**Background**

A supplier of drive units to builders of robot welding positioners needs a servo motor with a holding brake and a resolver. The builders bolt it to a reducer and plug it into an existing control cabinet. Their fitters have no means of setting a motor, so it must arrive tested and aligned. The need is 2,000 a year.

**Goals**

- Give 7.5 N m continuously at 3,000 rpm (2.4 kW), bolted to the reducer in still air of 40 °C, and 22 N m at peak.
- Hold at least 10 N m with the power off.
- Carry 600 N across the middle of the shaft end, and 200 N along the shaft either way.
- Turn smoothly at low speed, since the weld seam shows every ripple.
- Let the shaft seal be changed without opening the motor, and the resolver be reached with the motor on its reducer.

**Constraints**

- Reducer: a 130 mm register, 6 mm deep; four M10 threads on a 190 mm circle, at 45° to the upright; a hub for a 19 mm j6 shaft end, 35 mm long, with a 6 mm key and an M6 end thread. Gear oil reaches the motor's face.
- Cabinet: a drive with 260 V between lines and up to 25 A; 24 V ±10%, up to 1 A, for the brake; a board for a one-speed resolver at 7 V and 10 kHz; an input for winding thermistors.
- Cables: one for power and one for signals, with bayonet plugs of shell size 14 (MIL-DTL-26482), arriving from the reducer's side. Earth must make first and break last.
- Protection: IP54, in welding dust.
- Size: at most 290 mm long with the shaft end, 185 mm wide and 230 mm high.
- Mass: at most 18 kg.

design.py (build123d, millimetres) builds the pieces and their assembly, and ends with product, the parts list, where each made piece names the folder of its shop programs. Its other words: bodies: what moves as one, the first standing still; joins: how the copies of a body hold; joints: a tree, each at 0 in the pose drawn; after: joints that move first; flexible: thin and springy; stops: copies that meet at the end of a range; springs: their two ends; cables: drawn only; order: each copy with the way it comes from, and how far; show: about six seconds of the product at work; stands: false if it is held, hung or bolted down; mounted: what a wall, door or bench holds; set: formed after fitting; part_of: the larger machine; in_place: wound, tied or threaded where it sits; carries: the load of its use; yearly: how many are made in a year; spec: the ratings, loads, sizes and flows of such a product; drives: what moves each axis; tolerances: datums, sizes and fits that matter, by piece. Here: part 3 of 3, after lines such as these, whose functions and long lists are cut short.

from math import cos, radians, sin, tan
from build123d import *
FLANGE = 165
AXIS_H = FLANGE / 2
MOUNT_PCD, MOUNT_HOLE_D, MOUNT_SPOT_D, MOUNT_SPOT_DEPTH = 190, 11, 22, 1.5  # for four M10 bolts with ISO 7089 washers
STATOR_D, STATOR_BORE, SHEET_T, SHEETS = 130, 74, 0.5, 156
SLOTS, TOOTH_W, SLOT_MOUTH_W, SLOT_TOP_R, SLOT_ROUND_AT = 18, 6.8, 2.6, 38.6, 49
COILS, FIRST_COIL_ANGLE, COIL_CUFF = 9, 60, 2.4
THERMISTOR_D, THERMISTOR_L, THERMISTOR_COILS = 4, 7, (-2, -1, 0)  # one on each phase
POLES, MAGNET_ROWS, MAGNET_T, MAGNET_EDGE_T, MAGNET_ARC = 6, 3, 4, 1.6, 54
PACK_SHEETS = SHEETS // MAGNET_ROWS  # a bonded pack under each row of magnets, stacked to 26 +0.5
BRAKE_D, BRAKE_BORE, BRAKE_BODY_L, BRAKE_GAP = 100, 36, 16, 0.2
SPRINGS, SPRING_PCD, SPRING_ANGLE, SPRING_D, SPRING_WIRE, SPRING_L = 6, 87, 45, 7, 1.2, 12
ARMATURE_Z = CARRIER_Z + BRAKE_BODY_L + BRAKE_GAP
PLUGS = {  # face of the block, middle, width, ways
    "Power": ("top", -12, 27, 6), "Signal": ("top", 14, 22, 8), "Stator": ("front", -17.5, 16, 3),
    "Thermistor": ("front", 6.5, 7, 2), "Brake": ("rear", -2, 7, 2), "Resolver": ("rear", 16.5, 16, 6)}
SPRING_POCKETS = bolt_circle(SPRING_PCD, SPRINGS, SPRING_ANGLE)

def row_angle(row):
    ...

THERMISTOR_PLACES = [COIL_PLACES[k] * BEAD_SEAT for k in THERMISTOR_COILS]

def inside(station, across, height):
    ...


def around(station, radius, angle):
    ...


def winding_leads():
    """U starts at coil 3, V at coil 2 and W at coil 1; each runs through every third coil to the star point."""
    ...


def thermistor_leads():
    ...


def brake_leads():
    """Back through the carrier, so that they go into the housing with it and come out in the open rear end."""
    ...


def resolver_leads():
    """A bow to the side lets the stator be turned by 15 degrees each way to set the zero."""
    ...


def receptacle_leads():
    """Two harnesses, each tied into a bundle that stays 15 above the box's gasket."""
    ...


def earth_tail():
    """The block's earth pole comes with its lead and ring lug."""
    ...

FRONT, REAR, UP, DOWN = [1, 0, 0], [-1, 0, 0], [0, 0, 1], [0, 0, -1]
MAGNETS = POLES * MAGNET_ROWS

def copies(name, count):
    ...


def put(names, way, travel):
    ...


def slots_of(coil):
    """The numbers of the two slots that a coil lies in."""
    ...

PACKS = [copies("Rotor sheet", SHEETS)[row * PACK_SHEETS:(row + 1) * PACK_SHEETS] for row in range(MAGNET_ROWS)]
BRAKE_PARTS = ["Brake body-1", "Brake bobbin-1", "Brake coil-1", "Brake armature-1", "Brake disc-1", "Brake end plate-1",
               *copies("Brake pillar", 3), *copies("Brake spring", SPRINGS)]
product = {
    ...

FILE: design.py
    "joins": [
        # The stator sheets are bonded with class H epoxy, so that no weld shorts them, and the stack is shrunk into the housing
        *[[f"Stator sheet-{k}", f"Stator sheet-{k + 1}", "glue"] for k in range(1, SHEETS)],
        *[[sheet, "Housing-1", "press"] for sheet in copies("Stator sheet", SHEETS)],
        ["Housing-1", f"Stator sheet-{SHEETS}", "stake"],
        ["Stator pin-1", f"Stator sheet-{SHEETS}", "glue"],
        *[[f"{part}-{slot}", f"Coil-{k + 1}", "glue"] for k in range(COILS) for slot in slots_of(k) for part in ("Slot liner", "Slot wedge")],
        *[[f"{end} phase tape-{k + 1}", f"Coil-{k + 1}", "glue"] for k in range(COILS) for end in ("Rear", "Front")],
        *[[liner, "Stator sheet-1", "glue"] for liner in copies("Slot liner", SLOTS)],
        *[[f"Thermistor-{n + 1}", f"Coil-{k % COILS + 1}", "glue"] for n, k in enumerate(THERMISTOR_COILS)],
        # The rotor sheets are bonded likewise into three packs, and each pack is pressed on as one
        *[[sheet, above, "glue"] for pack in PACKS for sheet, above in zip(pack, pack[1:])],
        *[[part, "Shaft-1", "press"] for part in (*copies("Rotor sheet", SHEETS), *copies("Balance ring", 2), "Output key-1", "Rotor key-1",
                                                  "Brake key-1", "Resolver key-1", "Front bearing inner ring-1", "Rear bearing inner ring-1")],
        *[[f"Magnet-{k + 1}", PACKS[k // POLES][PACK_SHEETS // 2], "glue"] for k in range(MAGNETS)],
        *[[magnet, "Rotor band-1", "glue"] for magnet in copies("Magnet", MAGNETS)],
        *[[dowel, "Housing-1", "press"] for dowel in copies("Dowel", 3)],
        ["Dowel-4", "Bearing carrier-1", "press"],
        *[[f"{kind} grommet-1", "Housing-1", "snap"] for kind in ("Motor", "Signal")],
        ["Box gasket-1", "Terminal box-1", "glue"],
        *[[sign, "Housing-1", "glue"] for sign in copies("Warning sign", 2)],
        ["Shaft seal-1", "Front shield-1", "press"],
        # A receptacle is sold with its shell and insert fixed
        *[[f"{kind} {part}-1", f"{kind} receptacle-1", "press"] for kind in ("Power", "Signal") for part in ("shell", "insert")],
        *[[f"{kind} plug-1", "Terminal block-1", "snap"] for kind in PLUGS],
    ],
    "joints": [
        {"name": "shaft", "type": "hinge", "on": "frame", "moves": "rotor", "at": [0, 0, AXIS_H], "axis": FRONT, "after": {"brake": BRAKE_GAP}},
        # The springs shut the brake, which holds 1.6 times the rated torque; its coil draws the armature off the disc
        {"name": "brake", "type": "slide", "on": "frame", "moves": "armature", "at": [ARMATURE_Z, 0, AXIS_H], "axis": REAR, "range": [0, BRAKE_GAP]},
    ],
    "stops": [
        {"joint": "brake", "at": 0, "between": ["Brake armature-1", "Brake disc-1"]},
        {"joint": "brake", "at": BRAKE_GAP, "between": ["Brake armature-1", "Brake body-1"]},
    ],
    "springs": [{"copy": f"Brake spring-{k + 1}", "from": ["frame", list(inside(ARMATURE_Z - SPRING_L, *spot))],
                 "to": ["armature", list(inside(ARMATURE_Z, *spot))]} for k, spot in enumerate(SPRING_POCKETS)],
    "drives": [{"joint": "shaft", "by": [f"Stator sheet-{SHEETS // 2}", "Magnet-7"], "rated": 7.5, "peak": 22, "speed": 18000, "brake": True}],
    # Supplies, all from the robot's controller, whose stop circuit cuts both the phases and the brake's 24 V:
    #   servo drive, 3 x 260 V, 7.5 A, limited to 21.5 A, fused: power receptacle, power plug, block, stator plug, U, V, W, nine coils in star
    #   brake output, 24 V, 0.83 A: power receptacle, power plug, block, brake plug, red and blue leads, brake coil
    #   protective earth: leading pin and body of the power receptacle, green lead, power plug, block, lug and screw on the housing;
    #     bare joint faces and screws bond shield, cover, box and both receptacles to it, and the cables' screens end on the shells
    #   measurement board, 7 V at 10 kHz, 50 mA: signal receptacle, signal plug, block, resolver plug, excitation, sine and cosine pairs
    #   thermistor input, 2.5 V, 2 mA: signal receptacle, signal plug, block, thermistor plug, white leads, three thermistors in series
    "cables": winding_leads() + thermistor_leads() + brake_leads() + resolver_leads() + receptacle_leads() + earth_tail(),
    "order": [
        {"put": ["Housing-1"]},
        {"group": "stator", "steps": [
            {"put": ["Stator sheet-1"]},
            *[put(sheet, FRONT, 5) for sheet in copies("Stator sheet", SHEETS)[1:]],
            put(copies("Slot liner", SLOTS), FRONT, 90),
            # Caps and coils are drawn into the slots in one stroke; the end turns are then taped and formed
            put(copies("Slot wedge", SLOTS), FRONT, 90),
            {"put": copies("Coil", COILS), "in_place": "wound"},
            {"put": copies("Rear phase tape", COILS) + copies("Front phase tape", COILS), "in_place": "wound"},
            *[put(f"Thermistor-{k + 1}", list(place.x_axis.direction), 20) for k, place in enumerate(THERMISTOR_PLACES)]]},
        # The housing is at 160 C, which opens its bore by 0.43
        put("@stator", FRONT, 120),
        put("Stator pin-1", FRONT, 45),
        # The stator's two plugs go up through this grommet while both ends of the housing are open
        put("Motor grommet-1", UP, 35),
        put("Dowel-1", FRONT, 15),
        put(["Dowel-2", "Dowel-3"], REAR, 60),
        {"group": "front end", "steps": [
            {"put": ["Front shield-1"]},
            put("Wave spring-1", REAR, 40),
            put("O-ring-1", REAR, 15)]},
        put("@front end", FRONT, 80),
        put(copies("Tie screw", 4), FRONT, 50),
        # Bearing and brake are fixed to the carrier in the open, and the brake's plug is passed through it
        {"group": "brake end", "steps": [
            {"put": ["Bearing carrier-1"]},
            put("Dowel-4", FRONT, 15),
            put(["Rear bearing inner ring-1", "Rear bearing outer ring-1"], FRONT, 25),
            put(BRAKE_PARTS, FRONT, 15),
            put(copies("Brake screw", 3), REAR, 60)]},
        *[{"group": f"pack {row + 1}", "steps": [{"put": pack[:1]}, *[put(sheet, FRONT, 5) for sheet in pack[1:]]]} for row, pack in enumerate(PACKS)],
        {"group": "rotor", "steps": [
            {"put": ["Shaft-1"]},
            put("Balance ring-1", REAR, 200),
            put("Rotor key-1", UP, 40),
            *[put(f"@pack {row + 1}", REAR, 200) for row in reversed(range(MAGNET_ROWS))],
            put("Balance ring-2", REAR, 120),
            # The magnets are laid between the ribs unmagnetised, and are magnetised under the cured band
            *[put(f"Magnet-{k + 1}", list(around(0, 1, row_angle(k // POLES) + 360 / POLES * k) - inside(0, 0, 0)), 20) for k in range(MAGNETS)],
            {"put": ["Rotor band-1"], "in_place": "wound"},
            put(["Brake key-1", "Resolver key-1"], UP, 40),
            put("Brake hub-1", REAR, 90),
            put("Circlip-1", REAR, 75),
            put(["Front bearing inner ring-1", "Front bearing outer ring-1"], FRONT, 70),
            # 24 V at its plug free the disc to find the splines, while a sleeve through the carrier's hub presses the inner ring
            put("@brake end", REAR, 90),
            # Both tab washers go on flat, and are folded once their nuts are tight
            put("Tab washer-1", REAR, 40),
            put("Lock nut-1", REAR, 40)]},
        # Against the magnets' side pull the rotor is guided at both ends all the way: a mandrel, screwed into the shaft's end hole,
        # slides in the shield's shaft passage, and a tailstock holds the rear centre
        put("@rotor", REAR, 260),
        put(copies("Carrier screw", 4), REAR, 70),
        put("Signal grommet-1", UP, 25),
        put("Shaft seal-1", FRONT, 50),
        put(["Resolver rotor-1", "Resolver stator-1"], REAR, 35),
        put("Resolver spacer-1", REAR, 15),
        put("Tail tab washer-1", REAR, 15),
        put("Resolver nut-1", REAR, 15),

        put(copies("Resolver clamp", 3), REAR, 15),
        # Phasing: with the brake free, 5 A from U to V and W align the rotor; the resolver's stator is turned to read zero, then clamped
        put(copies("Clamp screw", 3), REAR, 25),
        {"group": "rear end", "steps": [{"put": ["Rear cover-1"]}, put("O-ring-2", FRONT, 15)]},
        put("@rear end", REAR, 30),
        put(copies("Cover screw", 4), REAR, 40),
        put(["Terminal block-1", "Earth lug-1"], UP, 20),
        put("Earth washer-1", UP, 20),
        put([*copies("Block screw", 2), "Earth screw-1"], UP, 30),
        {"put": ["Stator plug-1", "Thermistor plug-1"], "path": [[8, 0, 0], [0, 0, 20]]},
        {"put": ["Brake plug-1", "Resolver plug-1"], "path": [[-8, 0, 0], [0, 0, 20]]},
        # The box is wired and tested on the bench: the contacts of both harnesses click into the inserts from inside
        {"group": "box", "steps": [
            {"put": ["Terminal box-1"]},
            put("Box gasket-1", DOWN, 10),
            put(copies("Receptacle gasket", 2), FRONT, 25),
            put(["Power receptacle-1", "Power insert-1", "Power shell-1"], FRONT, 35),
            put(["Signal receptacle-1", "Signal insert-1", "Signal shell-1"], FRONT, 35),
            put(copies("Receptacle screw", 8), FRONT, 30)]},
        # Nothing ties the box to the motor but these two plugs; they go in while it is held tipped back, with the block in the open
        put(["Power plug-1", "Signal plug-1"], UP, 15),
        put("@box", UP, 40),
        put([*copies("Lip screw", 2), "Column screw-1"], UP, 60),
        put("Output key-1", UP, 15),
        *[put(f"Warning sign-{k + 1}", [0, side, 0], 15) for k, side in enumerate((1, -1))],
    ],
    "show": [
        {"move": {"brake": BRAKE_GAP}, "seconds": 0.4},
        {"move": {"shaft": 1080}, "seconds": 2.6},
        {"move": {"shaft": 990}, "seconds": 0.6},
        {"move": {"shaft": 900}, "seconds": 0.6},
        {"move": {"shaft": 0}, "seconds": 1.8},
        {"move": {"brake": 0}, "seconds": 0.4},
    ],
    "carries": [{"on": ["Shaft-1"], "newtons": 600}],  # the tooth force of the reducer's pinion
    "spec": {
        "size": [263, FLANGE, 208],
        "grams": 16400,
        "volts": 260,  # of the winding only: the brake has 24 V and the resolver 7 V
        "watts": 2400, "ip": 54,
        "mates": [["Front shield-1", f"PCD {MOUNT_PCD}"], ["Shaft-1", "M6"]],
        "loads": [{"joint": "shaft", "newton_metres": 22}],
    },
}
